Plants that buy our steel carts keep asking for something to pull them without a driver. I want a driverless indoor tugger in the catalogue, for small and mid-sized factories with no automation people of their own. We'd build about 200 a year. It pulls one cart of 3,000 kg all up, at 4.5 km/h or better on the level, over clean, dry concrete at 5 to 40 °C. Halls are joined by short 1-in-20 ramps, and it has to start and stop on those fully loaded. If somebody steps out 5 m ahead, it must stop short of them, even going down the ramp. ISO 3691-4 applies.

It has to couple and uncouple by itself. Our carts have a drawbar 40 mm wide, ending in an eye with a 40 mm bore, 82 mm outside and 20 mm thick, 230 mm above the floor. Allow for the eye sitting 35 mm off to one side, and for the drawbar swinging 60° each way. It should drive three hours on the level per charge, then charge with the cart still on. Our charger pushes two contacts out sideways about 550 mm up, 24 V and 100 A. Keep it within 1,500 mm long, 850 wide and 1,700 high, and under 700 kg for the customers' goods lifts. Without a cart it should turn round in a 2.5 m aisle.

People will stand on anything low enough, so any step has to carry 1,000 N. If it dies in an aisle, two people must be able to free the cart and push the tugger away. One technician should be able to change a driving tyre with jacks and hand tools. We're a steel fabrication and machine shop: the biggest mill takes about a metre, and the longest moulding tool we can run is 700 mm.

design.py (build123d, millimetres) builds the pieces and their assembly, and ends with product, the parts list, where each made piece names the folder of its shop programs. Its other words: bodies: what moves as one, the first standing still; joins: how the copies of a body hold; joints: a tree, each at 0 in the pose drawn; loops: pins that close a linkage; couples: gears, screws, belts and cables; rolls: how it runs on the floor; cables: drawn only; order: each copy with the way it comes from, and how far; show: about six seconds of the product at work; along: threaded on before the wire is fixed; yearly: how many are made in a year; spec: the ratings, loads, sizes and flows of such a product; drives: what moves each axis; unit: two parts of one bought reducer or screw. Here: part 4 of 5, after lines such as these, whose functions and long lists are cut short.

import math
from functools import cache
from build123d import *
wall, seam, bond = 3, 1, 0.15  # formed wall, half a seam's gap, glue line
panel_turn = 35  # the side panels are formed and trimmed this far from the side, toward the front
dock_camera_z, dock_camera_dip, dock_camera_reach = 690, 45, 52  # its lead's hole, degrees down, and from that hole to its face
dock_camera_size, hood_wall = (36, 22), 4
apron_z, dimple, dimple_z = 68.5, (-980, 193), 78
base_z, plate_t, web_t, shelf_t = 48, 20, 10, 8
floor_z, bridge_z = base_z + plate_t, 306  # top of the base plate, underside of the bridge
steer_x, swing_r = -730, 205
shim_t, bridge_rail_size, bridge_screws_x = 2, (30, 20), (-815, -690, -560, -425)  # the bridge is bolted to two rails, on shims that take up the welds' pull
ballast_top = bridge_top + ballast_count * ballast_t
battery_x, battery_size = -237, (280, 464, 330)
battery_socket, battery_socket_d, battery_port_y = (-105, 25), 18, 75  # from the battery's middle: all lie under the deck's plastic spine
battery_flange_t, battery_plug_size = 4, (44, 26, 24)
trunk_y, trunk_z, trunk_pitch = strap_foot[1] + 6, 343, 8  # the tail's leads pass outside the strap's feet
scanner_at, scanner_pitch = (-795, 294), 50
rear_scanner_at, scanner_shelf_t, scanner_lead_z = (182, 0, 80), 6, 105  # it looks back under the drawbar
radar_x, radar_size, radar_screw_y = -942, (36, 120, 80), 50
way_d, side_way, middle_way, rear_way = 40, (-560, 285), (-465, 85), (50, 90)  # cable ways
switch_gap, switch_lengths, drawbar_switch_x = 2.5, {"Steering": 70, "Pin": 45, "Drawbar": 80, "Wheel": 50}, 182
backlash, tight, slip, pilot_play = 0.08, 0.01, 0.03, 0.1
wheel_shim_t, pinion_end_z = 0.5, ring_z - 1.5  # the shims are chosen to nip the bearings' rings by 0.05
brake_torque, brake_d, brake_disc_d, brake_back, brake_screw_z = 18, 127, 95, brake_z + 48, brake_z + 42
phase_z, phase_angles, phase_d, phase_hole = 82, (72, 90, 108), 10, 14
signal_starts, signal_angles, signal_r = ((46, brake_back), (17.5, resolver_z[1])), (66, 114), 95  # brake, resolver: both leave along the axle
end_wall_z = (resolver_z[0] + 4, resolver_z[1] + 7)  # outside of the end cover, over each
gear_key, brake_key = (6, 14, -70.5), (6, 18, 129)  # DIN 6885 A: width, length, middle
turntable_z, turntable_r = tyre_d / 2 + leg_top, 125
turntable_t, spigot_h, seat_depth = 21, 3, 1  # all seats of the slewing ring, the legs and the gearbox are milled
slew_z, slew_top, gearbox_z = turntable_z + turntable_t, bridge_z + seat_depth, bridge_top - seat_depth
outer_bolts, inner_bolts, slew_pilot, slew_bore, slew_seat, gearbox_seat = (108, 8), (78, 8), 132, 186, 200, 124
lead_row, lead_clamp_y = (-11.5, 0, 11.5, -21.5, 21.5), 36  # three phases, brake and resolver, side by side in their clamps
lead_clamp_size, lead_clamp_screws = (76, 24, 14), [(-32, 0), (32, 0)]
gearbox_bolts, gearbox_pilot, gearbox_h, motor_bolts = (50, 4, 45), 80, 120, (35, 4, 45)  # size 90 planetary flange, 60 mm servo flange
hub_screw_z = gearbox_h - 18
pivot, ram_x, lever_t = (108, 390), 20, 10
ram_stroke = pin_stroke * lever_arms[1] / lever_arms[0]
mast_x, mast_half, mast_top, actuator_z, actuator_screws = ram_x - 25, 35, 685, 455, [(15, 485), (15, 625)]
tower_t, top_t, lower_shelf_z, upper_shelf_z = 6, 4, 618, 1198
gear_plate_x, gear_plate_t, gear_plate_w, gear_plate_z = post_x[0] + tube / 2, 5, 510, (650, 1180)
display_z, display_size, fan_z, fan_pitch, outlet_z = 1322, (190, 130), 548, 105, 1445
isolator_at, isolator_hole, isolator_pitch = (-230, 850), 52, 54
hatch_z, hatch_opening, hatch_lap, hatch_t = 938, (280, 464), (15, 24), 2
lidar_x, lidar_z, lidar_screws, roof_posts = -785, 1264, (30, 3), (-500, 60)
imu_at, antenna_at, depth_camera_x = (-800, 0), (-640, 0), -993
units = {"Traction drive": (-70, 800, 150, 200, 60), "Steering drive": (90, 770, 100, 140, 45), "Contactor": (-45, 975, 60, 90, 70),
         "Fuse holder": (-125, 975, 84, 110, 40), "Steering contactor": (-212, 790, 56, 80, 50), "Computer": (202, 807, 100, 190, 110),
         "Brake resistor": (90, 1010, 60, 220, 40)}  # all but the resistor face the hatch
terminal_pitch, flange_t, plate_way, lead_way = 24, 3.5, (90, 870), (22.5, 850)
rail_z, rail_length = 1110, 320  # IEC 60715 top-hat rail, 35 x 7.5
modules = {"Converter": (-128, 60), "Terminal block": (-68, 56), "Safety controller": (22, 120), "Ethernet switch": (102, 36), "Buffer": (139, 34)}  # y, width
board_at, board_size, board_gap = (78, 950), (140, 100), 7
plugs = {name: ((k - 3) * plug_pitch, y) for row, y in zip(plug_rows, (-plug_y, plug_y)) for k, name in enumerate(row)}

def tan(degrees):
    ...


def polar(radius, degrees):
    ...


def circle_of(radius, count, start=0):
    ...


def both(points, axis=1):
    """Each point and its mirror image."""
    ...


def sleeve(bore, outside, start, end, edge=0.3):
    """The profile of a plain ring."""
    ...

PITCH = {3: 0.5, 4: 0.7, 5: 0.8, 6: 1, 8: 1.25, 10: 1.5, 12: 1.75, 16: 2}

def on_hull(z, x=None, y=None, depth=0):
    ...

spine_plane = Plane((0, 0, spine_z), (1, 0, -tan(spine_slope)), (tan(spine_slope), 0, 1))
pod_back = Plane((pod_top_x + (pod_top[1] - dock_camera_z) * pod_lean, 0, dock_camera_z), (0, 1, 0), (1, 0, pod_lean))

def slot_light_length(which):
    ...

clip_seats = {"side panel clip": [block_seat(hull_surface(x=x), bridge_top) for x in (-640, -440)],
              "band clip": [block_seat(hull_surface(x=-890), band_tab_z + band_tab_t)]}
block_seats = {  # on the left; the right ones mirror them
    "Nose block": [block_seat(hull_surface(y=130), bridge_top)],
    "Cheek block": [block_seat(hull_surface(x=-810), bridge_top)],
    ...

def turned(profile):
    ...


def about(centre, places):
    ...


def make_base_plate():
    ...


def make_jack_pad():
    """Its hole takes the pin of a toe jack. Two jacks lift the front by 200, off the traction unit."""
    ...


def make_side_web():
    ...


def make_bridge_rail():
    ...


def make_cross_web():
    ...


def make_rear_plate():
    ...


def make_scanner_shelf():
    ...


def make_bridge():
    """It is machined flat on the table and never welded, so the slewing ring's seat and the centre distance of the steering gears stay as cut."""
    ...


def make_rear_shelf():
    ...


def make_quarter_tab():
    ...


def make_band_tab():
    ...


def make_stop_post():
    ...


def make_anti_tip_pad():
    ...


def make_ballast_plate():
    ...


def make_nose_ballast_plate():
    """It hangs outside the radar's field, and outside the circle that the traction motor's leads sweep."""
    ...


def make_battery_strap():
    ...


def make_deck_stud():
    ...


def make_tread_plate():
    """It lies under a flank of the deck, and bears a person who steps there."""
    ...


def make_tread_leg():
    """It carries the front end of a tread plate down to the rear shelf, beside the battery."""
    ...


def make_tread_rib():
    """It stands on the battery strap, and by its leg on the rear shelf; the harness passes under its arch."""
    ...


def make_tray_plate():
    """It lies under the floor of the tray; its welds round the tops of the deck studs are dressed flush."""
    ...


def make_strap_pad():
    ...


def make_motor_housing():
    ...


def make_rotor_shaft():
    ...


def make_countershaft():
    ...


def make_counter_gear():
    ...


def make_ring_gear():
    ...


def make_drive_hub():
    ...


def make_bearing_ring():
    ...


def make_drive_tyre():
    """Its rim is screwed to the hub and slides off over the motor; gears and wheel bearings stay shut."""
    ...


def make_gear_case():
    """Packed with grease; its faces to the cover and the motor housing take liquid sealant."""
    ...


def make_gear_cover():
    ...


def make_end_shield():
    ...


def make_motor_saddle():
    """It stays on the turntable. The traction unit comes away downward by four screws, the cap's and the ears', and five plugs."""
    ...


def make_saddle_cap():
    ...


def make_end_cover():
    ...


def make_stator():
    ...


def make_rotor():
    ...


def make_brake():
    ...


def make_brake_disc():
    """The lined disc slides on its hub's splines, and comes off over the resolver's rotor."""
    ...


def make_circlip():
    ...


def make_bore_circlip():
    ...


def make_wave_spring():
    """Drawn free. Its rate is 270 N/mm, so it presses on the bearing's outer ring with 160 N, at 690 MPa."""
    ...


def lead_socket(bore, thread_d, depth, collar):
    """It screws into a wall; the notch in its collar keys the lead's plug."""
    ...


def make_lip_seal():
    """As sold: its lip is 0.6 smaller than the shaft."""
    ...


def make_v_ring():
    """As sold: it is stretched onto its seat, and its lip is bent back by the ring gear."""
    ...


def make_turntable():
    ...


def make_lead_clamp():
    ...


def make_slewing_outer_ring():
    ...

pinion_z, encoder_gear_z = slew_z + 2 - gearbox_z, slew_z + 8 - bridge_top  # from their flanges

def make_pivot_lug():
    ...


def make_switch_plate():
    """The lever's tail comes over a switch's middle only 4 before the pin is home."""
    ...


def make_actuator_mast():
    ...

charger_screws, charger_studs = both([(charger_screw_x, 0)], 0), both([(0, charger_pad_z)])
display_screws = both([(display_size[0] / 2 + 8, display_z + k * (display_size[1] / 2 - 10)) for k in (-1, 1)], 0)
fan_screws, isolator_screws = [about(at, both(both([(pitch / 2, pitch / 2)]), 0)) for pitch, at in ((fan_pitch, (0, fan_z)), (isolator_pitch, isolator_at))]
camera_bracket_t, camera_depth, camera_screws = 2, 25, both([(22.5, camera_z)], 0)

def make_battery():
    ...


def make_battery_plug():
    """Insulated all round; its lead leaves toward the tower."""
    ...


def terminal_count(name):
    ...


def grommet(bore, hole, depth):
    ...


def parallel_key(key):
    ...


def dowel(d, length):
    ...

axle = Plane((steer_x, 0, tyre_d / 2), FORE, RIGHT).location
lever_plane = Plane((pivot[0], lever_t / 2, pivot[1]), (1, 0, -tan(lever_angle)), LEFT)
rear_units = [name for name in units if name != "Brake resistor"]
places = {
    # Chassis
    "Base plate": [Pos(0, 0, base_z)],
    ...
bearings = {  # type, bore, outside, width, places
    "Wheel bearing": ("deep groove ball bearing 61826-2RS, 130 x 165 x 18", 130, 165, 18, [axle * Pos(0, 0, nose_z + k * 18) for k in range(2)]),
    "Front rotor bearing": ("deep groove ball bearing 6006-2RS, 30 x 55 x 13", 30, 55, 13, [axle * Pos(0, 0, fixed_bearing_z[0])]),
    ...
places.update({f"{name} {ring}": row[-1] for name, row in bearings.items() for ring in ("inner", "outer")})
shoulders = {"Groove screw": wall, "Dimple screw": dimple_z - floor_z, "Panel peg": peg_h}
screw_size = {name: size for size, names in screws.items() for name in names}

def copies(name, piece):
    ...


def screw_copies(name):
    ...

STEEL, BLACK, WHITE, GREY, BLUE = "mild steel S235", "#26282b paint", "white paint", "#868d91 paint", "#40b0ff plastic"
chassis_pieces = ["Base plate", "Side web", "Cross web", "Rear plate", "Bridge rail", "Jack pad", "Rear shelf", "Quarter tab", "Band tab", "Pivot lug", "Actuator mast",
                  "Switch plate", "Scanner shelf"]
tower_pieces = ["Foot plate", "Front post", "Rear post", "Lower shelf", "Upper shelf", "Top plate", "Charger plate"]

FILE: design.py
made = [  # material, finish, pieces
    (STEEL, BLACK, [*chassis_pieces, *tower_pieces, "Bridge", "Ballast plate", "Battery strap", "Deck stud", "Tray plate", "Tread rib", "Tread leg",
                    "Tread plate", "Turntable"]),
    (STEEL, WHITE, ["Back panel", "Service hatch"]),
    (STEEL, "zinc steel", ["Camera bracket", "End washer", "Bearing spacer", "Tall spacer", "Stop post"]),
    ("structural steel S355", BLACK, ["Clevis plate", "Lower jaw", "Upper jaw", "Lever"]),
    ("stainless steel 304", "stainless steel", ["Handle", "Handle strap"]),
    ("steel C45", "blackened steel", ["Motor housing", "Drive hub", "Bearing ring", "Rear hub", "Stub axle"]),
    ("alloy steel 42CrMo4", "steel", ["Ring gear"]),
    ("alloy steel 42CrMo4", "blackened steel", ["Hitch pin"]),
    ("case-hardening steel 16MnCr5", "steel", ["Rotor shaft", "Countershaft", "Counter gear", "Steering pinion"]),
    ("aluminium 6061-T6", "aluminium", ["Gear case", "Gear cover", "End shield", "End cover", "Motor saddle", "Saddle cap"]),
    ("aluminium 5052-H32", "aluminium", ["Electrical plate"]),
    ("phosphor bronze", "bronze", ["Pin bush"]),
    ("PA6", "black plastic", ["Anti-tip pad", "Eye stop"]),
    ("rubber EPDM", "black rubber", ["Strap pad"]),
    ("ABS", WHITE, ["Left tower side", "Right tower side", "Nose", "Roof", "Deck", "Pod"]),
    ("ABS", GREY, ["Left side panel", "Right side panel", "Left quarter", "Right quarter", "Tail cover", "Apron", "Slot end"]),
    ("PC", "black plastic", ["Fascia"]),
    ("acrylic", BLUE, ["Brow lens", "Front slot lens", "Rear slot lens"]),
    ("resin", BLUE, ["Left marker", "Right marker"]),
    ("ABS", "silver paint", ["Cap"]),
    ("ABS", "grey plastic", ["Roof post", "Deck post", "Pod bar", "Pod stay", "Lens block"]),
    ("PA12", "grey plastic", [*block_seats, *[f"{hand} {name}" for hand in ("Left", "Right") for name in clip_seats], "Side panel foot"]),
    ("PA12", "white plastic", ["Camera hood"]),
    ("FR4", "green plastic", ["Interface board"]),
    ("acrylic", "black infrared-transmitting plastic", ["Lidar window"]),
    (STEEL, "zinc steel", ["Lidar bracket"]),
    (STEEL, BLACK, ["Nose ballast plate"])]


def unit(name, grams, finish="steel", material="steel", threads=()):
    return {"bought": name, "grams": grams, "finish": finish, "material": material, **({"threads": list(threads)} if threads else {})}


def thread(d, start, end, at=((0, 0),), pitch=None, male=False):
    return [{"male": male, "d": d, "pitch": pitch or PITCH[d], "from": [*p, start], "to": [*p, end]} for p in at]


def plastic_unit(name, grams, threads=(), colour="black"):
    return unit(name, grams, colour + " plastic", "PC", threads)


def alloy_unit(name, grams, threads=(), finish="aluminium"):
    return unit(name, grams, finish, "aluminium", threads)


def barrel_sensor(name, d, which):
    return unit(name, 3 * d, "nickel", "brass", thread(d, 0, 6 - switch_lengths[which], pitch=1, male=True))


def inductive_switch(d, which, reach):
    return barrel_sensor(f"inductive proximity switch M{d}x1, flush, 24 V PNP, {reach} mm range", d, which)


def lock_nut(d):
    return unit(f"lock nut M{d}x1 x 4", d // 3, "nickel", "brass", thread(d, 0, 4, pitch=1))


def bought_screw(size):
    if size.startswith("ISO"):
        return {"bought": size}
    length = int(size.split("x")[1])
    return unit(f"socket cap screw M6 x {length} with a captive 18 mm washer", 6 + length // 5, "zinc steel", threads=thread(6, 0, -length, male=True))


MOTOR = "frameless brushless servo motor 115 x 45, 24 V 2.2 kW, 7 N m at 3000 rpm"
GEARBOX = "planetary gearbox size 90, 60:1, 60 N m, for a 60 mm servo"
SERVO = "servo motor 24 V 400 W, 1.27 N m at 3000 rpm, absolute encoder"
SLEWING_RING = "sealed four-point slewing ring, external teeth module 3 x 85"
BRAKE = f"spring-applied electromagnetic brake 24 V 30 W, {brake_torque} N m dynamic, for emergency stops of 12 kJ"
ACTUATOR = f"ball-screw linear actuator 24 V 48 W, 500 N at 2 A, {ram_stroke:.0f} mm stroke, end switches, spring-applied brake 24 V 8 W that holds 2500 N"
ENCODER = "multi-turn safety encoder 24 V 3 W, PL d, with a measuring gear module 3 x 17"
button_thread = thread(22, 0, -15, pitch=1.5, male=True)
scanner_unit = plastic_unit("safety laser scanner 24 V 6 W, 270 degrees, 5 m protective field, 60 ms", 800, thread(5, 0, 13, both([(scanner_pitch / 2, 0)], 0)))
rivet_nut = unit("flush rivet nut M6 x 15", 3, "zinc steel", threads=thread(6, 0, -15))
bought = {
    "Battery": unit("LiFePO4 battery 25.6 V 210 Ah with BMS, 300 A fuse, thermistors, touch-proof sockets, switched charging port fused at 125 A, and CAN",
                    58000, "#2f4f6f paint"),
    "Battery plug": unit("touch-proof keyed battery plug, single pole, angled, 250 A, for 35 mm2", 70, "#e8912a plastic", "PA6"),
    "Charging block": unit("charging contact plate, 2 poles, 24 V 100 A", 700, "copper", "PA6"),
    "Stator": unit(MOTOR, 2600, "copper"),
    "Rotor": unit(MOTOR, 950),
    "Brake": unit(BRAKE, 2700, "blackened steel"),
    "Brake disc": unit(BRAKE, 320),
    "Resolver stator": unit("stator of a size 21 frameless resolver", 150, "copper"),
    "Resolver rotor": unit("rotor of a size 21 frameless resolver", 60),
    "Drive tyre": unit("bolt-on traction tyre 230 x 75, solid rubber 75 Shore A, 600 kg at 6 km/h, on a flanged steel rim of bore 200", 2800, "black rubber", "rubber NR"),
    "Rear tyre": unit("press-on polyurethane tyre 210 x 60, bore 180, on a steel band", 1600, "#e8912a plastic", "polyurethane"),
    "Lip seal": unit("radial lip seal DIN 3760 A 30 x 42 x 7", 10, "black rubber", "rubber NBR"),
    "V-ring": unit("V-ring seal VL-170", 20, "black rubber", "rubber NBR"),
    "Phase socket": unit("keyed power socket M14x1, single pole, 150 A", 18, "nickel", "brass", thread(phase_hole, 0, -10, pitch=1, male=True)),
    "Signal socket": unit("keyed signal socket M8x1, 6 poles", 4, "nickel", "brass", thread(8, 0, -4, pitch=1, male=True)),
    "Way grommet": unit("grommet sleeve for a 40 mm hole", 9, "black rubber", "rubber EPDM"),
    "Shim": unit("shim ring DIN 988 20 x 28 x 1", 2),
    "Bridge shim": unit("shim washer 10.5 x 30, chosen from 1 to 3 thick", 10),
    "Inner wheel shim": unit("shim ring 130 x 140, chosen from 0.5 to 1.1 thick", 8),
    "Outer wheel shim": unit("shim ring 156 x 165, chosen from 0.5 to 1.1 thick", 9),
    "Wave spring": {**unit("wave spring washer 44.6 x 51.4 x 0.7, 4 waves, for a 52 mm bearing, 160 N", 3, material="spring steel"), "flexible": True},
    "Lead clamp": unit("split strain-relief clamp for three 10 mm and two 5 mm leads", 22, "black plastic", "PA6"),
    "Circlip": {**unit("circlip DIN 471 20 x 1.2", 1, "blackened steel", "spring steel"), "flexible": True},
    "Bore circlip": {**unit("circlip DIN 472 55 x 2", 9, "blackened steel", "spring steel"), "flexible": True},
    "Gear key": unit("parallel key DIN 6885 A 6 x 6 x 14", 4),
    "Brake key": unit("parallel key DIN 6885 A 6 x 6 x 18", 5),
    "Slewing outer ring": unit(SLEWING_RING, 5600),
    "Slewing inner ring": unit(SLEWING_RING, 4100, threads=thread(8, slew_top - slew_z, slew_top - slew_z - 20, circle_of(*inner_bolts))),
    "Gearbox": alloy_unit(GEARBOX, 2400, thread(5, gearbox_h, gearbox_h - 13, circle_of(*motor_bolts))),
    "Gearbox output": unit(GEARBOX, 900, threads=thread(6, pinion_z + 0.5, pinion_z + 20)),
    "Gearbox input": unit(GEARBOX, 150, threads=[{"male": False, "d": 4, "pitch": 0.7, "from": [-12, 0, hub_screw_z], "to": [-7, 0, hub_screw_z]}]),
    "Hub screw": {"bought": "ISO4026 M4x5"},
    "Steering motor": alloy_unit(SERVO, 1000, finish="black paint"),
    "Steering rotor": unit(SERVO, 400),
    "Steering encoder": alloy_unit(ENCODER, 420),
    "Encoder gear": unit(ENCODER, 130, "white plastic", "acetal (POM)"),
    "Steering switch": inductive_switch(12, "Steering", 6),
    "Pin switch": inductive_switch(12, "Pin", 4),
    "Drawbar switch": inductive_switch(12, "Drawbar", 4),
    "Wheel sensor": barrel_sensor("two-channel magnetic speed sensor M12x1, 24 V, PL d", 12, "Wheel"),
    "Pole ring": unit("magnetic pole ring 116 x 144 x 2.5, 80 poles", 55, "black plastic", "ferrite"),
    **{name: lock_nut(12) for name in ("Steering switch nut", "Pin switch nut", "Wheel sensor nut", "Drawbar switch nut")},
    "Roller": unit("sealed needle roller 8 x 12 x 10", 4),
    "Locknut": unit("self-locking bearing nut GUK M25x1.5", 45, "zinc steel", threads=thread(25, 0, 11, pitch=1.5)),
    "Lever bush": unit("wrapped plain bearing bush ISO 3547 12 x 14 x 10", 3, "bronze", "bronze"),
    "Actuator": alloy_unit(ACTUATOR, 1450, [{"male": False, "d": 6, "pitch": 1, "from": [-25, y, z], "to": [-14, y, z]} for y, z in both(actuator_screws, 0)]),
    "Actuator rod": unit(ACTUATOR, 220, "stainless steel"),
    "Cover dowel": {"bought": "ISO2338 6x20"}, "Housing dowel": {"bought": "ISO2338 6x20"}, "Leg dowel": {"bought": "ISO2338 6x20"},
    "Cross pin": unit("hardened and ground dowel pin ISO 8734 8 m6 x 24, 60 HRC", 9),  # the roller's needles run on it
    "Pivot pin": {"bought": "ISO2338 12x28"},
    "Rod pin": unit("coiled spring pin ISO 8750 8 x 20", 5, material="spring steel"),
    "Standoff": {"bought": "STANDOFF M3x12"}, "Pod insert": {"bought": "INSERT M5x8"}, "Roof insert": {"bought": "INSERT M5x8"},
    "Front rivet nut": rivet_nut, "Rear rivet nut": rivet_nut, "Hatch nut": {"bought": "CLINCH M5"}, "Lens screw": {"bought": "TAPPING 3.5x19"},
    "Traction drive": alloy_unit("servo drive 24 V, 120 A rated, 240 A peak, CAN, STO, braking chopper, brake output, logic supply with precharge", 2100),
    "Brake resistor": alloy_unit("braking resistor in an aluminium case, 0.25 ohm, 200 W, 5 kJ in one stop", 750),
    "Steering drive": alloy_unit("servo drive 24 V, 25 A rated, 60 A peak, CAN, STO, logic supply with precharge", 700),
    "Contactor": plastic_unit("DC contactor 24 V 200 A, coil 12 W", 600),
    "Steering contactor": plastic_unit("DC contactor 24 V 80 A, coil 6 W", 250),
    "Fuse holder": plastic_unit("fuse holder with a 200 A, a 40 A and a 30 A fuse, 32 V", 280),
    "Computer": alloy_unit("fanless industrial computer 24 V 45 W with CAN, Wi-Fi and audio amplifier", 2200, finish="black paint"),
    "Rail": unit("top-hat rail IEC 60715 35 x 7.5", 100, "zinc steel"),
    "Converter": plastic_unit("rail DC/DC converter 24 V to 24 V, 480 W", 1100, colour="grey"),
    "Terminal block": plastic_unit("rail distribution block with 8 fuses, 24 V 20 A", 180, colour="grey"),
    "Safety controller": plastic_unit("rail safety controller 24 V 8 W with speed monitor for three encoders, 6 A relay contacts and coded plugs", 620, colour="yellow"),
    "Ethernet switch": plastic_unit("rail Ethernet switch 24 V 4 W, 5 ports with PoE", 220, colour="grey"),
    "Buffer": plastic_unit("rail buffer module 24 V 0.8 Ah NiMH with charger and two fused 2 A outputs behind diodes", 380, colour="grey"),
    "Display": plastic_unit("touch display 9 inch, 24 V 8 W", 800, thread(4, 0, -10, about((0, -display_z), display_screws))),
    "Fan": plastic_unit("fan 120 x 25, 24 V 4 W", 160, thread(4, 0, -10, about((0, -fan_z), fan_screws))),
    "Isolator": plastic_unit("battery isolator switch 48 V 275 A, lockable", 300, thread(4, 0, -10, about([-v for v in isolator_at], isolator_screws))),
    "Stop button": plastic_unit("emergency stop button, 22 mm, twist release", 40, button_thread, "#a51c22"),
    "Push button": plastic_unit("push button, 22 mm", 20, button_thread),
    "Key switch": plastic_unit("key switch, 22 mm, spring return", 50, button_thread),
    **{name: plastic_unit(f"contact block for 22 mm buttons, 2 normally {state} contacts 24 V 3 A", 35, thread(22, 0, -13, pitch=1.5))
       for name, state in (("Stop contacts", "closed"), ("Button contacts", "open"), ("Key contacts", "open"))},
    "Scanner": scanner_unit, "Rear scanner": scanner_unit,
    "Radar": plastic_unit("safety radar sensor 24 V 3 W, PL d, 110 degrees wide, 5 m range", 300, thread(5, 0, -13, both([(0, radar_screw_y)]))),
    "Lidar": alloy_unit("3D lidar 24 V 10 W with PoE, 905 nm, field set to 180 x 30 degrees ahead", 700, thread(5, 0, 10, circle_of(*lidar_screws)), "black paint"),
    "Antenna": plastic_unit("Wi-Fi puck antenna with M16x1.5 stud", 90, thread(16, 0, -14, pitch=1.5, male=True)),
    "IMU": alloy_unit("inertial sensor, USB 5 V 1 W", 60),
    "Depth camera": alloy_unit("stereo depth camera, USB 5 V 3 W", 75, thread(3, 0, 6, [(x, 0) for x, _ in camera_screws]), "black paint"),
    "Dock camera": plastic_unit("board camera in a case, 110 x 90 degrees, PoE 3 W", 45),
    "Speaker": plastic_unit("loudspeaker 8 ohm 5 W", 90),
    "Safety edge": unit("skinned foam safety bumper, 32 deep, with two normally closed loops, 24 V", 700, "#666b6f plastic", "foam"),
    "Brow strip": unit("flexible blue LED panel 24 V 6 W", 50, BLUE, "PET"),
    "Front light strip": unit("blue LED strip 24 V 2 W", 8, BLUE, "PC"),
    "Rear light strip": unit("blue LED strip 24 V 5 W", 20, BLUE, "PC"),
    "Marker lamp": unit("blue LED indicator 8 mm, 24 V 0.5 W", 3, BLUE, "PC"),
    **{name: unit(f"low-head shoulder screw, shoulder 8 x {length}, thread M6 x 8", 6 + length // 3, "zinc steel", threads=thread(6, -length, -length - 8, male=True))
       for name, length in shoulders.items()},
    **{name: bought_screw(size) for name, size in screw_size.items()},
    **{f"{name} {ring}": {"bought": kind, "material": "steel", "finish": "steel", "grams": round(share * 4e-3 * width * (outside ** 2 - bore ** 2))}
       for name, (kind, bore, outside, width, _) in bearings.items() for ring, share in (("inner", 0.4), ("outer", 0.6))}}


def named(*names):
    """All copies of these pieces. A single copy or a group stands for itself."""
    return [copy for name in names for copy in ([f"{name}-{k + 1}" for k in range(len(places[name]))] if name in places else [name])]


def on_side(side, *names):
    """The left (0) or right (1) copies of pieces that come in pairs."""
    return [copy for name in names for copy in named(name)[side::2]]


def joined(kind, first, *others):
    """Joins first to each of the others: a single copy to all, or left to left and right to right."""
    ours, pairs = named(first), []
    for theirs in map(named, others):
        pairs += [[ours[k % len(ours)], theirs[k % len(theirs)], kind] for k in range(max(len(ours), len(theirs)))]
    return pairs


SIDES = list(enumerate(("Left", "Right")))
clips = [named(*[f"{hand} {name}" for name in clip_seats]) for _, hand in SIDES]
joins = [
    *joined("weld", "Base plate", "Side web", "Cross web", "Rear plate", "Quarter tab", "Jack pad"),
    *[join for web in named("Side web") for join in joined("weld", web, "Cross web", "Rear plate", "Rear shelf")],
    *joined("weld", "Side web", "Band tab", "Bridge rail"), *joined("weld", "Cross web-1", "Bridge rail"),
    *joined("weld", "Rear shelf", "Rear plate", "Cross web-2", "Pivot lug", "Actuator mast", "Switch plate"), *joined("weld", "Rear plate", "Scanner shelf"),
    *joined("weld", "Clevis plate", "Lower jaw", "Upper jaw"), *joined("weld", "Handle", "Handle strap"),
    *joined("weld", "Battery strap", "Deck stud", "Tread rib"), *joined("weld", "Tray plate", "Deck stud"), *joined("weld", "Tread rib", "Tread plate"),
    *joined("weld", "Tread leg", "Tread rib", "Tread plate"), *joined("weld", "Lower shelf", "Charger plate"), *joined("press", "Battery", "Battery plug"),
    *[join for post in ("Front post", "Rear post") for join in joined("weld", post, "Foot plate", "Lower shelf", "Upper shelf", "Top plate")],
    *joined("crimp", "Front post", "Front rivet nut"), *joined("crimp", "Rear post", "Rear rivet nut"),
    *joined("glue", "Motor housing", "Stator"), *joined("glue", "Rotor shaft", "Rotor", "Resolver rotor"), *joined("glue", "End cover", "Resolver stator"),
    *joined("press", "Motor housing", "Lip seal", "Housing dowel"), *joined("snap", "Motor housing", "Bore circlip"), *joined("clamp", "Motor housing", "Saddle cap"),
    *joined("press", "Rotor shaft", "Front rotor bearing inner", "Rear rotor bearing inner"), *joined("snap", "Rotor shaft", "Circlip"),
    *joined("press", "Countershaft", "Pinion bearing inner", "Cover bearing inner", "Counter gear"),
    *joined("press", "Gear case", "Cover dowel", "Leg dowel", "V-ring"), *joined("press", "Drive hub", "Wheel bearing outer"),
    *joined("press", "Rear hub", "Rear tyre", "Inboard bearing outer", "Outboard bearing outer"), *joined("glue", "Rear hub", "Pole ring"),
    *joined("press", "Upper jaw", "Pin bush"), *joined("press", "Hitch pin", "Cross pin"), *joined("press", "Lever", "Lever bush"),

    *joined("press", "Pivot lug", "Pivot pin"), *joined("press", "Actuator rod", "Rod pin"),
    *joined("press", "Bridge", *named("Way grommet")[:3]), *joined("press", "Rear shelf", *named("Way grommet")[3:]),
    *joined("press", "Electrical plate", "Standoff"), *joined("press", "Back panel", "Hatch nut"), *joined("snap", "Rail", *modules),
    *joined("glue", "Battery strap", "Strap pad"), *joined("glue", "Base plate", "Safety edge"),
    *joined("glue", "Apron", "Front slot lens", "Lens block", "Slot end"),
    *joined("glue", "Front slot lens", "Front light strip"), *joined("glue", "Rear slot lens", "Rear light strip"),
    *joined("glue", "Nose", "Nose block", "Cheek block"), *joined("glue", "Tail cover", "Tail block"),
    *joined("glue", "Fascia", "Lower fascia block", "Upper fascia block", "Lidar window", "Brow lens", "Brow strip", "Cap"),
    *joined("press", "Roof post", "Roof insert"), *joined("press", "Pod bar", "Pod insert"),  # the inserts are melted in hot
    *joined("glue", "Roof", "Roof post"), *joined("glue", "Deck", "Deck post"), *joined("glue", "Pod", "Pod bar", "Pod stay", "Camera hood"),
    *joined("glue", "Camera hood", "Dock camera"),
    *[join for side, hand in SIDES for cover, held in (("side panel", [*clips[side], *on_side(side, "Side panel foot")]),
                                                       ("tower side", on_side(side, "Scoop block", "Upper scoop block", "Speaker")),
                                                       ("quarter", [*on_side(side, "Quarter block", "Haunch block", "Marker lamp"), hand + " marker"]))
      for join in joined("glue", f"{hand} {cover}", *held)],
    *[[clip, peg, "snap"] for side in (0, 1) for clip, peg in zip(clips[side], on_side(side, "Panel peg"))]]

bodies = {
    "frame": named("Base plate"),
    "steered unit": named("Motor housing", "Stator", "Gear case", "Gear cover", "End shield", "End cover", "Brake", "V-ring", "Lip seal", "Resolver stator", "Phase socket",
                          "Signal socket", "Case bolt", "Cover dowel", "Cover screw", "Shield screw", "Brake screw", "End cover screw", "Turntable", "Leg screw",
                          "Motor saddle", "Saddle cap", "Saddle screw", "Ear screw", "Leg dowel", "Bore circlip",
                          "Slewing outer ring", "Outer ring screw", "Wheel bearing inner", "Front rotor bearing outer", "Rear rotor bearing outer",
                          "Pinion bearing outer", "Cover bearing outer", "Housing dowel", "Inner wheel shim", "Wave spring", "Lead clamp-1", *named("Lead clamp screw")[:2]),
    "drive wheel": named("Drive hub", "Drive tyre", "Rim screw", "Ring gear", "Bearing ring", "Ring screw", "Wheel bearing outer", "Outer wheel shim"),
    "countershaft": named("Countershaft", "Counter gear", "Gear key", "Shim", "Pinion bearing inner", "Cover bearing inner"),
    "traction rotor": named("Rotor shaft", "Rotor", "Brake disc", "Brake key", "Circlip", "Resolver rotor", "Front rotor bearing inner", "Rear rotor bearing inner"),
    "steering pinion": named("Steering pinion", "Gearbox output", "End washer", "Pinion screw"),
    "steering rotor": named("Steering rotor", "Gearbox input", "Hub screw"),
    "encoder gear": named("Encoder gear"),
    **{hand.lower() + " wheel": on_side(side, "Rear hub", "Rear tyre", "Pole ring", "Inboard bearing outer", "Outboard bearing outer") for side, hand in SIDES},
    "hitch pin": named("Hitch pin", "Cross pin", "Roller", "Handle strap", "Handle", "Handle screw"),
    "lever": named("Lever", "Lever bush"),
    "ram": named("Actuator rod", "Rod pin")}


# ================================================================ Order of assembly. Moves lead from a piece's place outward.
def dx(travel):
    return [travel, 0, 0]


def dy(travel):
    return [0, travel, 0]


def dz(travel):
    return [0, 0, travel]


def put(names, *moves):
    step = {"put": named(*([names] if isinstance(names, str) else names))}
    if len(moves) == 1:
        return {**step, "from": list(Vector(*moves[0]).normalized()), "travel": Vector(*moves[0]).length}
    return {**step, "path": list(moves)} if moves else step


def put_side(side, names, *moves):
    """The moves are those of the left side."""
    return put(names, *[[x, -y if side else y, z] for x, y, z in moves])


def put_pairs(names, *moves):
    return [put_side(side, on_side(side, *names), *moves) for side in (0, 1)]


def put_along(name, travel, which=slice(None)):
    """Each copy along its own z."""
    return [put(copy, list(Plane(place).z_dir * travel)) for copy, place in zip(named(name)[which], places[name][which])]


def group(name, steps, *moves):
    return [{"group": name, "steps": steps}, put("@" + name, *moves)]


def rings(name):
    return [name + " inner", name + " outer"]


def bonded(*names):
    """Blocks and clips go into their cover on the bench."""
    seats = {copy: place for name, row in places.items() for copy, place in zip(named(name), row)}
    return [put(copy, list(Plane(seats[copy]).x_dir * -120)) for copy in named(*names)]


def block_screw_steps(name, *moves):
    return put_pairs([name + " screw"], dz(35), *moves)


def hatch_way_steps(name):
    """These screws go in through the hatch."""
    steps = []
    for copy, place in zip(named(name), places[name]):
        x, y, z = place.position
        steps.append(put(copy, list(Plane(place).z_dir * 35), dx(-480 - x), [0, -y, hatch_z - z], dx(200), dz(700)))
    return steps


def rear_wheel_steps(side, hand):
    def step(names, travel):
        return put_side(side, on_side(side, *names), dy(travel))
    return [step(["Wheel sensor"], -250), put_side(side, on_side(side, "Wheel sensor nut"), dy(40), dz(50), dy(-300)), step(["Stub axle"], -250), step(["Axle screw"], -250),
            *group(hand + " wheel", [put(on_side(side, "Rear hub")), step(["Rear tyre"], -100), step(rings("Inboard bearing"), 80), step(["Bearing spacer"], -80),
                                     step(rings("Outboard bearing"), -80), step(["Pole ring"], 40)], dy(250 if side else -250)),
            step(["Locknut"], -150)]


def tower_side_steps(side, hand):
    which = slice(side, side + 1)
    return group(hand + " tower side", [put(hand + " tower side"), *bonded(*on_side(side, "Scoop block", "Upper scoop block")), *put_along("Speaker", -150, which),
                                        *put_along("Stop button", 100, which), *put_along("Stop contacts", -150, which)], dy(400 if side else -400))


def quarter_steps(side, hand):
    return group(hand + " quarter", [put(hand + " quarter"), *bonded(*on_side(side, "Quarter block", "Haunch block")), put_side(side, hand + " marker", dy(-60)),
                                     *put_along("Marker lamp", -80, slice(side, side + 1))], dy(250 if side else -250))


def side_panel_steps(side, hand):
    return group(hand + " side panel", [put(hand + " side panel"), *bonded(*clips[side], *on_side(side, "Side panel foot"))],
                 [-250 * tan(panel_turn), 250 if side else -250, 0])


def lens_steps(end):
    return [step for side, hand in SIDES for step in group(f"{hand} {end.lower()} light", [
        put(on_side(side, end + " slot lens")), *put_along(end + " light strip", -30, slice(side, side + 1))], dz(0.5), dy(250 if side else -250))]


traction_steps = [
    put("Motor housing"), put(rings("Front rotor bearing"), dy(130)), put("Bore circlip", dy(120)), put("Stator", dy(120)), *put_along("Phase socket", 40),
    *put_along("Housing dowel", 40),
    *group("rotor", [put("Rotor shaft"), put("Rotor", dy(200)), put(rings("Rear rotor bearing"), dy(130)), put("Brake key", dz(40))], dy(220)), put("Lip seal", dy(-90)),
    put("Wave spring", dy(130)), put("End shield", dy(130)), put("Shield screw", dy(130)), put(["Brake", "Brake disc"], dy(100)), put("Brake screw", dy(100)),
    put("Circlip", dy(60)), put("Resolver rotor", dy(50)),
    *group("end cover", [put("End cover"), put("Resolver stator", dy(-80)), *put_along("Signal socket", 70)], dy(100)), put("End cover screw", dy(100)),
    put("Inner wheel shim", dy(-80)),
    *group("drive wheel", [put("Drive hub"), put([c for c in named(*rings("Wheel bearing")) if c[-1] == "1"], dy(80)),
                           put([c for c in named(*rings("Wheel bearing")) if c[-1] == "2"], dy(80)), put("Ring gear", dy(-60)), put("Outer wheel shim", dy(60)),
                           put("Bearing ring", dy(60)), put("Ring screw", dy(90))], dy(-160)),
    *group("gear case", [put("Gear case"), put("V-ring", dy(80)), put("Countershaft", dy(130)), put(rings("Pinion bearing"), dy(-80)),
                         put("Gear key", dz(12), dy(-60)), put("Counter gear", dy(-70)), put("Shim", dy(-50)), put(rings("Cover bearing"), dy(-50)),
                         put("Cover dowel", dy(-50)), put("Leg dowel", dz(40))], dy(-130)),
    put("Case bolt", dy(-130)), put("Gear cover", dy(-60)), put("Cover screw", dy(-70)), put("Drive tyre", dy(260)), put("Rim screw", dy(200))]

turntable_steps = [
    put("Turntable"), put("Motor saddle", dz(-60)), put("Leg screw", dz(80)), put("Lead clamp-1", dz(40)), put(named("Lead clamp screw")[:2], dz(60)),
    put(["Slewing outer ring", "Slewing inner ring"], dz(60)), put("Outer ring screw", dz(80))]

electrical_steps = [
    put("Electrical plate"), put("Standoff", dx(-30)), put("Interface board", dx(30)), put("Board screw", dx(30)), put(rear_units, dx(100)), put("Unit screw", dx(140)),
    put("Brake resistor", dx(-100)), put("Resistor screw", dx(-120)), put("Rail", dx(120)), put("Rail screw", dx(140)), put(list(modules), dx(120)),
    put("Lead clamp-2", dx(140)), put(named("Lead clamp screw")[2:], dx(160))]

order = [
    # Chassis
    put("Base plate"), put("Side web", dz(300)), put("Cross web", dz(300)), put("Rear plate", dx(100)), put("Quarter tab", dz(300)),
    put("Band tab", dx(-250)), put("Bridge rail", dz(80)), put("Jack pad", dz(-60)),
    put("Rear shelf", dz(80)), put("Pivot lug", dz(120)), put("Actuator mast", dz(120)), put("Switch plate", dz(400)), put("Scanner shelf", dx(100)),
    put("Bridge shim", dz(400)),
    *group("bridge", [put("Bridge"), *[put(plate, dz(-150)) for plate in named("Nose ballast plate")], put("Nose ballast bolt", dz(-160)),
                      put("Stop post", dz(-200)), put("Stop post screw", dz(60))], dz(450)), put("Bridge screw", dz(400)),
    put("Way grommet", dz(60)), put("Anti-tip pad", dz(-60)), put("Pad screw", dz(60), dx(-250)),
    # Running gear
    *[step for side, hand in SIDES for step in rear_wheel_steps(side, hand)],
    *group("turntable", turntable_steps, dz(-330)), put("Inner ring screw", dz(380)),
    *group("traction unit", traction_steps, dz(-280)), put("Ear screw", dz(-280)), put("Saddle cap", dz(-150)), put("Saddle screw", dz(-150)),
    *group("steering drive", [put(["Gearbox", "Gearbox output", "Gearbox input"]), put("Steering pinion", dz(-60)), put("End washer", dz(-30)), put("Pinion screw", dz(-40)),
                              put(["Steering motor", "Steering rotor"], dz(60)), put("Motor screw", dz(160)), put("Hub screw", dx(-50))], dz(420)),
    put("Gearbox screw", dz(360)), put(["Steering encoder", "Encoder gear"], dz(420)), put("Encoder screw", dz(380)),
    put("Steering switch", dz(420)), put("Steering switch nut", dz(380)),
    # Bumper, low sensors and lights
    *put_pairs(["Tall spacer"], dz(20), dx(-750)), put("Apron", dz(45), dx(-750)),
    *[put_side(side, on_side(side, "Apron screw")[:2], dz(70), dy(-150)) for side in (0, 1)], put(named("Apron screw")[4:], dz(70), dx(-150)),
    put("Safety edge", dx(-750)), put("Dimple screw", dz(60), dx(-120)),
    put("Radar", dx(-200)), put("Radar screw", dz(380)), put(named("Panel peg")[:4], dz(400)), put(named("Panel peg")[4:], dz(40), dx(-250)),
    *put_pairs(["Lens block", "Slot end"], dz(20), dy(-250)), *lens_steps("Front"),
    *group("depth camera", [put("Camera bracket"), put("Depth camera", dx(-50)), put("Camera screw", dx(60))], dz(350)), put("Bracket screw", dz(350)),
    # Ballast, battery and hitch
    *[put(plate, dz(350)) for plate in named("Ballast plate")], put("Ballast bolt", dz(360)), put("Battery", dz(620)),
    *group("strap", [put("Battery strap"), put("Deck stud", dz(30)), put("Tray plate", dz(40)), put("Tread rib", dz(120)), put("Tread leg", dx(-60)),
                     put("Tread plate", dz(60)), put("Strap pad", dz(-120))], dz(400)), put("Strap screw", dz(400)), put("Battery plug", dz(300)),
    *group("clevis", [put("Clevis plate"), put("Lower jaw", dx(160)), put("Upper jaw", dx(160)), put("Pin bush", dz(80)), put("Eye stop", dx(160)),
                      put("Eye stop screw", dx(-80)), put("Drawbar switch", dx(-120)), put("Drawbar switch nut", dx(-60))], dx(180)),
    put("Clevis bolt", dx(200)), put("Rear scanner", dx(200)), put("Rear scanner screw", dz(-90)),
    *group("pin and lever", [put("Hitch pin"), *group("lever", [put("Lever"), put("Lever bush", dy(-30)), put("Roller", dy(-30))], list(lever_plane.x_dir * -80)),
                             put("Cross pin", dy(-50)),
                             *group("handle", [put("Handle strap"), put("Handle", dz(40))], dz(40)), put("Handle screw", dz(80))], dz(500)),
    put("Pivot pin", dy(-400)), put(["Actuator", "Actuator rod"], dz(300)), put("Rod pin", dy(-400)), put("Actuator screw", dx(-40), dz(250)),
    put("Pin switch", dy(60), dx(300)), put("Pin switch nut", dy(60), dx(300)),
    # Tower
    *group("tower frame", [put("Lower shelf"), put(["Front post", "Rear post"], dz(320)), put("Upper shelf", dz(250)), put("Top plate", dz(50)), put("Foot plate", dz(-50)),
                           put("Charger plate", dy(60)), put("Front rivet nut", dx(40), dy(-500)), put("Rear rivet nut", dx(60))], dz(400)),
    *put_pairs(["Foot bolt"], dz(50), dy(-250)), put("Charging block", dy(120)), put("Charging block screw", dy(120)),
    *group("electrical plate", electrical_steps, dx(80), dy(-600)), *put_pairs(["Plate screw"], dx(40), dy(-250)),
    *group("lidar", [put("Lidar bracket"), put("Lidar", dz(40)), put("Lidar screw", dz(-80))], dz(10), dx(-350)), put("Lidar bracket screw", dz(40), dx(-350)),
    put("Antenna", dz(40)), put("IMU", dx(-300)), put("IMU screw", dz(40), dx(-300)),
    # Covers
    *group("nose", [put("Nose"), *bonded("Nose block", "Cheek block")], dx(-400)),
    *block_screw_steps("Nose block", dz(150), dx(-150)), *block_screw_steps("Cheek block", dz(150), dy(-150)),
    *group("fascia", [put("Fascia"), put("Lidar window", dx(-300)), put("Brow lens", dx(-150)), put("Brow strip", dx(200)), put("Cap", [-150, 0, 150]),
                      *bonded("Lower fascia block", "Upper fascia block")], dx(-500)),
    *block_screw_steps("Lower fascia block", dx(220), dy(-350)), *block_screw_steps("Upper fascia block", dx(220), dy(-350)),
    *group("roof", [put("Roof"), *[step for side, hand in SIDES for step in group(hand + " roof post", [
        put(on_side(side, "Roof post")), put(on_side(side, "Roof insert"), dz(-30))], dz(-100))]], dz(200)), put("Roof screw", dz(-30), dx(250)),
    *group("back panel", [put("Back panel"), put("Hatch nut", dx(-20)), put(["Display", "Fan", "Isolator"], dx(-60)), put("Fitting screw", dx(40)),
                          put([*named("Push button")[:3], "Key switch"], dx(40)), put([*named("Button contacts")[:3], "Key contacts"], dx(-60))], dx(100), dz(350)),
    put("Panel screw", dx(700)),
    *group("tail cover", [put("Tail cover"), *bonded("Tail block")], dx(250)), *block_screw_steps("Tail block", dx(-15), dz(350)),
    *[step for side, hand in SIDES for step in quarter_steps(side, hand)], *block_screw_steps("Quarter block", dz(1250)), *block_screw_steps("Haunch block", dz(350)),
    *put_pairs(["Groove screw"], dy(-60)),
    *group("deck", [put("Deck"), put("Deck post", dz(-100)),
                    *group("pod", [put("Pod"), put("Camera hood", list(pod_back.z_dir * 100)), *put_along("Dock camera", 100), put("Pod stay", dz(-320)),
                                   *put_along("Push button", 60, slice(3, 4)), put("Button contacts-4", list(pod_back.z_dir * -25), dz(-150)),
                                   put("Pod bar", dz(-60)), *put_along("Pod insert", 30)], list(spine_plane.z_dir * 100)),
                    *put_along("Pod screw", 120), *put_along("Stop button", 100, slice(2, 3)), *put_along("Stop contacts", -100, slice(2, 3))], dz(310), dx(750)),
    put("Deck screw", dz(1200)),
    # What goes on last comes off with all other covers in place: a tower side after the hatch, a side panel and its scanner after the rear slot lens.
    *[step for side, hand in SIDES for step in tower_side_steps(side, hand)], *hatch_way_steps("Scoop block screw"), *hatch_way_steps("Upper scoop block screw"),
    put("Service hatch", dx(100), dz(900)), put("Hatch screw", dx(100), dz(900)),
    *put_pairs(["Scanner"], dz(46), dx(15), dy(-200)), put("Scanner screw", dz(-70)),
    *[step for side, hand in SIDES for step in side_panel_steps(side, hand)], *put_along("Side panel screw", 200), *lens_steps("Rear"), *put_along("Lens screw", 150)]


# ================================================================ Harness, all
# The small plugs, lugs, cable ties and the edge trim of the windows are left out
def cable(d, colour, corners, steered=0):
    """A cable along these corners, bent to 3.4 diameters. The first corners, as many as steered, turn with the drive wheel."""
    points = [Vector(*corner) for corner in corners]
    ways = [(b - a).normalized() for a, b in zip(points, points[1:])]
    marks = [(0, points[0], ways[0])]
    for k, corner in enumerate(points[1:-1]):
        back = 3.4 * d * tan(ways[k].get_angle(ways[k + 1]) / 2)
        marks += [(k + 1, corner - ways[k] * back, ways[k]), (k + 1, corner + ways[k + 1] * back, ways[k + 1])] if back > 0.2 else []
    marks.append((len(points), points[-1], ways[-1]))
    return {"d": d, "finish": colour + " rubber",
            "through": [["steered unit" if k < steered else "frame", [round(v, 2) for v in point], [round(v, 4) for v in way]] for k, point, way in marks]}


def terminal(name, k, top=False):
    """The k-th terminal of a unit's or a rail module's lower or upper row."""
    if name in modules:
        y, width = modules[name]
        return gear_plate_x + gear_plate_t + 70, y + (k + 1 - width // 8 / 2) * 8, rail_z + (42 if top else -42)
    y, z, _, height, depth = units[name]
    x = gear_plate_x - depth - 10 if name == "Brake resistor" else gear_plate_x + gear_plate_t + depth + 10
    return x, y + (k - (terminal_count(name) - 1) / 2) * terminal_pitch, z + (height / 2 - 22) * (1 if top else -1)


def plug(name, shift=0):
    return gear_plate_x + gear_plate_t + board_gap + 1.6, board_at[0] + plugs[name][0] + shift, board_at[1] + plugs[name][1]


def spot(copy, x=0, y=0, z=0):
    """A point of a copy, given in the piece's coordinates."""
    name, number = copy.rsplit("-", 1)
    return tuple((places[name][int(number) - 1] * Pos(x, y, z)).position)


def lane(k):
    """Cables run up the tower side by side, behind the electrical plate."""
    return -552 + 6 * k


def into(end, k):
    return [(lane(k), *end[1:]), end]


def patch(start, end, k):
    return [*into(start, k)[::-1], *into(end, k)]


def riser(y, end, k):
    """Up through the lower shelf."""
    return [(lane(k), y, 585), *into(end, k)]


front_lane, over_ballast = gear_plate_x - 85, (ballast_top + lower_shelf_z) / 2


def through_plate(y, end, k):
    """From the front of the electrical plate to its back."""
    return [(front_lane, y, plate_way[1]), (lane(k), y, plate_way[1]), *into(end, k)]


def trunk(side, slot, end, k):
    """From the tail along the rear shelf, past the battery."""
    y, z = side * (trunk_y + trunk_pitch * (slot % 3)), trunk_z + 9 * (slot // 3)
    return [(-70, y, z), (-480, y, z), *riser(side * (125 - 8 * slot), end, k)]


def from_slot(side, offset, end, k):
    """From the scanners' slot up through the bridge."""
    x, y = side_way[0] + offset[0], side * (side_way[1] + offset[1])
    return [(x, y, 240), (x, y, 400), *riser(side * (100 + offset[0]), end, k)]


def motor_lead(corners, k, end):
    """From the traction unit to the turntable's clamp, and from there 530 free, up the steering axis, to the clamp on the electrical plate: 170 degrees of twist a metre."""
    x, y, z = steer_x + lead_row[k], lead_way[0], lead_way[1] - lead_row[k]
    steered = [*[tuple((axle * Pos(*corner)).position) for corner in corners], (x, lead_clamp_y, turntable_z + 6),
               (x, lead_clamp_y, slew_z + spigot_h + lead_clamp_size[2] + 1)]
    return [*steered, (x, y, z), (lane(2 * k), y, z), *into(end, 2 * k)], len(steered)


def phase_lead(k):
    return motor_lead([(*polar(r, phase_angles[k]), phase_z) for r in (50, 100)], k, terminal("Traction drive", k))


def signal_lead(k, end):
    start, way, loop_z = polar(signal_starts[k][0], signal_angles[k]), polar(signal_r, signal_angles[k]), end_wall_z[k] + 26
    return motor_lead([(*start, signal_starts[k][1]), (*start, loop_z), (*way, loop_z), (*way, 62)], 3 + k, end)


def light_leads(side, hand):
    sign, strips = 2 * side - 1, [f"{end} light strip-{side + 1}" for end in ("Front", "Rear")]
    starts = [spot(copy, x, -6 * sign, -1.8) for copy, x in zip(strips, (slot_light_length("front") / 2 - 12, -60))]
    lamp = spot(f"Marker lamp-{side + 1}", z=-14)
    return [*[cable(3, "grey", [start, (*start[:2], 240), *from_slot(sign, (-10 + 8 * k, 10), plug(hand + " lights", 5 * k - 2.5), 3 + k)]) for k, start in enumerate(starts)],
            cable(3, "grey", [lamp, (lamp[0], sign * 320, lamp[2]), (45, sign * 285, lamp[2]), (45, sign * rear_way[1], lamp[2]), (45, sign * rear_way[1], 350),
                              *trunk(sign, 0, plug(hand + " marker"), 5)])]


def side_sensor_leads(side):
    sign, n = 2 * side - 1, side + 1
    wheel = spot(f"Wheel sensor-{n}", z=-switch_lengths["Wheel"])
    switch, stop, speaker = spot(f"Steering switch-{n}", z=-switch_lengths["Steering"]), spot(f"Stop contacts-{n}", z=-42), spot(f"Speaker-{n}", z=-26 - bond)
    return [cable(6, "yellow", [spot(f"Scanner-{n}", z=92), spot(f"Scanner-{n}", z=135), *from_slot(sign, (0, -6), terminal("Safety controller", side), 6)]),
            cable(4, "black", [switch, (*switch[:2], 430), *riser(sign * 75, terminal("Safety controller", 2 + side), 7)]),
            cable(5, "yellow", [stop, spot(f"Stop contacts-{n}", z=-70), (lane(8), sign * 200, stop[2]), *into(terminal("Safety controller", 4 + side), 8)]),
            cable(4, "yellow", [wheel, (0, sign * 170, wheel[2]), (45, sign * (rear_way[1] + 9), 240), (45, sign * (rear_way[1] + 9), 345),
                                *trunk(sign, 4, terminal("Safety controller", 12 + side), 3)]),
            cable(3, "grey", [speaker, spot(f"Speaker-{n}", z=-190), *riser(sign * 56, terminal("Computer", side), 9)])]


def battery_lead(n, y, end, k):
    start = spot(f"Battery plug-{n}", battery_plug_size[1] / 2 - battery_plug_size[0], 0, battery_plug_size[2] / 2)
    return [start, (lane(k), *start[1:]), *riser(y, end, k)]


def charger_lead(k):
    x, y = -452 + 12 * k, battery_port_y + 8 - 16 * k
    return [*[spot("Charging block-1", *charger_studs[k], z) for z in (-14, -60)], (x, y, 490), (x, y, battery_port_z), (battery_port_x, y, battery_port_z)]


def resistor_lead(k):
    start = terminal("Brake resistor", k)
    return [start, (front_lane, *start[1:]), *through_plate(start[1], terminal("Traction drive", 3 + 2 * k, True), 3 + 2 * k)]


def release_lead(x):
    """Down from the contacts of the pod's button."""
    start = spot("Button contacts-4", x, -15, -28)
    return [start, (*start[:2], 460)]


def drawbar_lead(n):
    start = spot(f"Drawbar switch-{n}", z=-switch_lengths["Drawbar"])
    x = 62 - 6 * n
    return [start, (x, *start[1:]), (x, rear_way[1] - 6 * n + 6, start[2]), (x, rear_way[1] - 6 * n + 6, 360), *trunk(1, (1, 6, 7)[n - 1], plug("Drawbar", 5 * n - 10), 11)]


battery_port_x, battery_port_z = battery_x - battery_size[0] / 2 + 15, floor_z + battery_size[2] + 10
brow_lead, dock_lead = tuple(on_hull(381, y=100, depth=wall + 2.5)[0]), spot("Dock camera-1", z=-dock_camera_reach - 35)
power_cables = [
    cable(10, "red", battery_lead(1, -100, spot("Isolator-1", 18, 0, -48), 6)),
    cable(10, "red", patch(spot("Isolator-1", -18, 0, -48), terminal("Fuse holder", 0), 4)),
    cable(10, "red", patch(terminal("Fuse holder", 0, True), terminal("Contactor", 0, True), 2)),
    cable(10, "red", patch(terminal("Contactor", 0), terminal("Traction drive", 2, True), 2)),
    cable(10, "black", battery_lead(2, 40, terminal("Traction drive", 4, True), 11)),
    *[cable(7, "orange", resistor_lead(k)) for k in range(2)],
    cable(5, "red", patch(spot("Isolator-1", -18, -7, -48), terminal("Fuse holder", 2), 9)),
    cable(5, "red", patch(terminal("Fuse holder", 2, True), terminal("Steering contactor", 0, True), 0)),
    cable(5, "red", patch(terminal("Steering contactor", 0), terminal("Steering drive", 0, True), 8)),
    cable(5, "black", patch(terminal("Traction drive", 4.25, True), terminal("Steering drive", 1, True), 0)),
    cable(5, "red", patch(spot("Isolator-1", -18, 7, -48), terminal("Fuse holder", 1), 7)),
    cable(5, "red", patch(terminal("Fuse holder", 1, True), terminal("Converter", 0), 0)),
    cable(5, "black", patch(terminal("Traction drive", 3.75, True), terminal("Converter", 3), 4)),
    *[cable(10, colour, charger_lead(k)) for k, colour in enumerate(("black", "red"))],
    *[cable(phase_d, "orange", *phase_lead(k)) for k in range(3)],
    cable(7, "orange", [spot("Steering motor-1", 42, 0, 87), spot("Steering motor-1", 80, 0, 87), *riser(50, terminal("Steering drive", 0), 9)]),
    cable(6, "grey", patch(terminal("Converter", 1, True), terminal("Terminal block", 0, True), 1)),
    cable(5, "grey", patch(terminal("Terminal block", 2, True), terminal("Safety controller", 0, True), 1)),
    cable(4, "grey", patch(terminal("Terminal block", 4, True), terminal("Ethernet switch", 0, True), 3)),
    cable(6, "grey", patch(terminal("Terminal block", 0), plug("Supply"), 1)),
    cable(4, "grey", patch(terminal("Terminal block", 1), terminal("Traction drive", 5), 10)),
    cable(4, "grey", patch(terminal("Terminal block", 3), terminal("Steering drive", 3), 11)),
    cable(4, "grey", patch(terminal("Terminal block", 5, True), terminal("Buffer", 0, True), 7)),
    cable(4, "grey", patch(terminal("Traction drive", 3), terminal("Safety controller", 12, True), 12)),
    cable(4, "grey", patch(terminal("Buffer", 0), spot("Key contacts-1", 0, -6, -42), 12)),
    cable(4, "grey", patch(spot("Key contacts-1", 0, 6, -42), terminal("Safety controller", 10, True), 13)),
    cable(4, "grey", [*release_lead(-6), (*release_lead(-6)[0][:2], 355), *trunk(-1, 5, terminal("Buffer", 2), 14)]),
    cable(4, "grey", [*release_lead(6), spot("Actuator-1", 9, -40, 460), spot("Actuator-1", 9, -40, actuator_z + 80)]),
    cable(4, "grey", [spot("Actuator-1", -9, -40, actuator_z + 80), spot("Actuator-1", -9, -40, 361), *trunk(-1, 6, plug("Pin brake"), 13)]),
    cable(5, "grey", patch(terminal("Computer", 2), terminal("Terminal block", 2), 5)),
    cable(4, "grey", patch(terminal("Terminal block", 4), spot("Display-1", -60, 30, -30), 13)),
    cable(6, "grey", [spot("Actuator-1", 0, -48, actuator_z + 80), spot("Actuator-1", 0, -48, 355), *trunk(-1, 1, terminal("Safety controller", 9), 2)]),
    cable(6, "grey", patch(terminal("Safety controller", 8), plug("Actuator"), 0))]
signal_cables = [
    *[cable(5, colour, *signal_lead(k, end))
      for k, (colour, end) in enumerate((("grey", terminal("Safety controller", 13, True)), ("green", terminal("Traction drive", 4))))],
    cable(5, "green", [spot("Steering motor-1", 42, 0, 111), spot("Steering motor-1", 65, 0, 111), *riser(15, terminal("Steering drive", 1), 7)]),
    cable(4, "violet", [*into((battery_port_x, -battery_port_y, battery_port_z), 14)[::-1], *riser(-60, terminal("Traction drive", -0.2, True), 14)]),
    cable(4, "violet", patch(terminal("Traction drive", 0.2, True), terminal("Steering drive", 2, True), 5)),
    cable(4, "violet", patch(terminal("Steering drive", 3, True), plug("Drive CAN"), 6)),
    cable(4, "violet", patch(terminal("Computer", 0, True), plug("Computer CAN"), 7)),
    cable(5, "blue", patch(terminal("Computer", 1, True), terminal("Ethernet switch", 0), 9)),
    cable(5, "black", patch(terminal("Computer", 2, True), spot("Display-1", 60, -30, -30), 13)),
    cable(4, "blue", patch(terminal("Safety controller", 3, True), terminal("Ethernet switch", 1, True), 5)),
    cable(4, "yellow", patch(terminal("Safety controller", 5, True), terminal("Traction drive", 1, True), 10)),
    cable(4, "yellow", patch(terminal("Safety controller", 6, True), terminal("Steering drive", 2), 12)),
    cable(4, "yellow", patch(terminal("Safety controller", 1, True), terminal("Contactor", 1, True), 4)),
    cable(4, "yellow", patch(terminal("Safety controller", 4, True), terminal("Steering contactor", 1, True), 3)),
    *[cable(4, "grey", patch(spot(f"Button contacts-{k + 1}", z=-42), terminal("Safety controller", 7 + k, True), 14)) for k in range(3)],
    cable(5, "yellow", [spot("Stop contacts-3", -15, 0, -28), spot("Stop contacts-3", -80, 0, -28), *trunk(-1, 2, terminal("Safety controller", 6), 9)]),
    cable(4, "yellow", [*[(middle_way[0], y, z) for y, z in ((350.5, apron_z - 1), (350.5, 88), (261, 88), (261, 238))], (*middle_way, 238), (*middle_way, 480),
                        *riser(middle_way[1], terminal("Safety controller", 7), 13)]),
    cable(5, "yellow", [spot("Radar-1", 0, radar_size[1] / 2, -66), (radar_x, 78, 240), (-825, 205, 240), (-765, 205, 240), (-765, side_way[1], 240),
                        *from_slot(1, (10, 0), terminal("Safety controller", 10), 8)]),
    cable(6, "yellow", [spot("Rear scanner-1", -40, 0, scanner_lead_z - rear_scanner_at[2]), (56, 0, scanner_lead_z), (56, -rear_way[1], 200), (56, -rear_way[1], 360),
                        *trunk(-1, 3, terminal("Safety controller", 11), 10)]),
    cable(5, "yellow", [spot("Steering encoder-1", z=60), spot("Steering encoder-1", z=130), *riser(110, terminal("Safety controller", 2, True), 12)]),
    *[lead for side, hand in SIDES for lead in (*light_leads(side, hand), *side_sensor_leads(side))],
    cable(4, "grey", [brow_lead, (-955, *brow_lead[1:]), (-955, brow_lead[1], over_ballast), (lane(3), brow_lead[1], over_ballast), *into(plug("Brow light"), 3)]),
    cable(3, "grey", patch(spot("Fan-1", z=-25), plug("Fan"), 11)),
    *[cable(4, "black", [spot(f"Pin switch-{n}", z=-switch_lengths["Pin"]), spot(f"Pin switch-{n}", z=-switch_lengths["Pin"] - 23), (0, 140 + 8 * n, 355),
                         *trunk(1, 1 + 2 * n, plug(name), 10)]) for n, name in ((1, "Pin down"), (2, "Pin up"))],
    *[cable(4, "black", drawbar_lead(n)) for n in (1, 2, 3)],
    cable(5, "blue", [spot("Dock camera-1", z=-dock_camera_size[1]), dock_lead, (ram_x, 48, dock_lead[2]), (ram_x, 48, 355),
                      *trunk(1, 2, terminal("Ethernet switch", 2), 12)]),
    cable(6, "blue", [spot("Lidar-1", 45, 0, 11), spot("Lidar-1", 95, 0, 11), (lane(2), 95, lidar_z + 11), *into(terminal("Ethernet switch", 2, True), 2)]),
    cable(4, "black", [spot("Antenna-1", z=-14), (*antenna_at, 1330), (lane(5), 0, 1270), (lane(5), 0, 1160), *into(terminal("Computer", 3, True), 5)]),
    cable(4, "black", [spot("IMU-1", z=20), spot("IMU-1", z=150), *through_plate(62, terminal("Computer", 2.8), 6)]),
    cable(4, "black", [spot("Depth camera-1", 45, 0, 10), spot("Depth camera-1", 75, 0, 10), (-955, 75, 430), (-955, 75, over_ballast), (-720, 68, over_ballast), (-720, 68, 700),
                       *through_plate(118, terminal("Computer", 3.2), 7)])]


if __name__ == "__main__":
    assembly = Compound(children=[
        *copies("Base plate", make_base_plate()),  # Base plate
        *copies("Side web", make_side_web()),  # Side web
        *copies("Cross web", make_cross_web()),  # Cross web
        *copies("Rear plate", make_rear_plate()),  # Rear plate
        *copies("Jack pad", make_jack_pad()),  # Jack pad
        *copies("Bridge rail", make_bridge_rail()),  # Bridge rail
        *copies("Bridge shim", turned(sleeve(10.5, 30, 0, shim_t, 0.1))),  # Bridge shim
        *copies("Bridge", make_bridge()),  # Bridge
        *screw_copies("Bridge screw"),  # Bridge screw
        *copies("Rear shelf", make_rear_shelf()),  # Rear shelf
        *copies("Quarter tab", make_quarter_tab()),  # Quarter tab
        *copies("Band tab", make_band_tab()),  # Band tab
        *copies("Stop post", make_stop_post()),  # Stop post
        *screw_copies("Stop post screw"),  # Stop post screw
        *copies("Pivot lug", make_pivot_lug()),  # Pivot lug
        *copies("Actuator mast", make_actuator_mast()),  # Actuator mast
        *copies("Switch plate", make_switch_plate()),  # Switch plate
        *copies("Scanner shelf", make_scanner_shelf()),  # Scanner shelf
        *copies("Way grommet", grommet(way_d - 6, way_d, plate_t)),  # Way grommet
        *copies("Anti-tip pad", make_anti_tip_pad()),  # Anti-tip pad
        *screw_copies("Pad screw"),  # Pad screw
        *copies("Ballast plate", make_ballast_plate()),  # Ballast plate
        *screw_copies("Ballast bolt"),  # Ballast bolt
        *copies("Nose ballast plate", make_nose_ballast_plate()),  # Nose ballast plate
        *screw_copies("Nose ballast bolt"),  # Nose ballast bolt
        *copies("Battery", make_battery()),  # Battery
        *copies("Battery plug", make_battery_plug()),  # Battery plug
        *copies("Battery strap", make_battery_strap()),  # Battery strap
        *copies("Deck stud", make_deck_stud()),  # Deck stud
        *copies("Tray plate", make_tray_plate()),  # Tray plate
        *copies("Tread rib", make_tread_rib()),  # Tread rib
        *copies("Tread leg", make_tread_leg()),  # Tread leg
        *copies("Tread plate", make_tread_plate()),  # Tread plate
        *copies("Strap pad", make_strap_pad()),  # Strap pad
        *screw_copies("Strap screw"),  # Strap screw
        *copies("Motor housing", make_motor_housing()),  # Motor housing
        *copies("Stator", make_stator()),  # Stator
        *copies("Rotor", make_rotor()),  # Rotor
        *copies("Gear case", make_gear_case()),  # Gear case
        *copies("Gear cover", make_gear_cover()),  # Gear cover
        *copies("End shield", make_end_shield()),  # End shield
        *copies("End cover", make_end_cover()),  # End cover
        *copies("Brake", make_brake()),  # Brake
        *copies("V-ring", make_v_ring()),  # V-ring
        *copies("Drive hub", make_drive_hub()),  # Drive hub
        *copies("Bearing ring", make_bearing_ring()),  # Bearing ring
        *copies("Rotor shaft", make_rotor_shaft()),  # Rotor shaft
        *copies("Brake disc", make_brake_disc()),  # Brake disc
        *copies("Ring gear", make_ring_gear()),  # Ring gear
        *copies("Countershaft", make_countershaft()),  # Countershaft
        *copies("Counter gear", make_counter_gear()),  # Counter gear
        *copies("Drive tyre", make_drive_tyre()),  # Drive tyre
        *screw_copies("Rim screw"),  # Rim screw
        *copies("Bore circlip", make_bore_circlip()),  # Bore circlip
        *copies("Lip seal", make_lip_seal()),  # Lip seal
        *copies("Inner wheel shim", turned(sleeve(130.1, 140, 0, wheel_shim_t, 0.05))),  # Inner wheel shim

        *copies("Outer wheel shim", turned(sleeve(156, 164.8, 0, wheel_shim_t, 0.05))),  # Outer wheel shim
        *copies("Wave spring", make_wave_spring()),  # Wave spring
        *copies("Housing dowel", dowel(6, 20)),  # Housing dowel
        *copies("Shim", turned(sleeve(20.1, 28, 0, 1, 0.1))),  # Shim
        *copies("Gear key", parallel_key(gear_key)),  # Gear key
        *copies("Brake key", parallel_key(brake_key)),  # Brake key
        *copies("Circlip", make_circlip()),  # Circlip
        *copies("Resolver rotor", turned(sleeve(12, 27, 0, 20))),  # Resolver rotor
        *copies("Resolver stator", turned(sleeve(28, 52 - slip, 0, 20))),  # Resolver stator
        *copies("Phase socket", lead_socket(phase_d + 0.2, phase_hole, 10, 17)),  # Phase socket
        *copies("Signal socket", lead_socket(5.2, 8, 4, 10)),  # Signal socket
        *screw_copies("Ring screw"),  # Ring screw
        *screw_copies("Case bolt"),  # Case bolt
        *copies("Cover dowel", dowel(6, 20)),  # Cover dowel
        *screw_copies("Cover screw"),  # Cover screw
        *screw_copies("Shield screw"),  # Shield screw
        *screw_copies("Brake screw"),  # Brake screw
        *screw_copies("End cover screw"),  # End cover screw
        *copies("Turntable", make_turntable()),  # Turntable
        *screw_copies("Leg screw"),  # Leg screw
        *copies("Leg dowel", dowel(6, 20)),  # Leg dowel
        *screw_copies("Ear screw"),  # Ear screw
        *copies("Motor saddle", make_motor_saddle()),  # Motor saddle
        *copies("Saddle cap", make_saddle_cap()),  # Saddle cap
        *screw_copies("Saddle screw"),  # Saddle screw
        *copies("Lead clamp", make_lead_clamp()),  # Lead clamp
        *screw_copies("Lead clamp screw"),  # Lead clamp screw
        *copies("Slewing outer ring", make_slewing_outer_ring()),  # Slewing outer ring
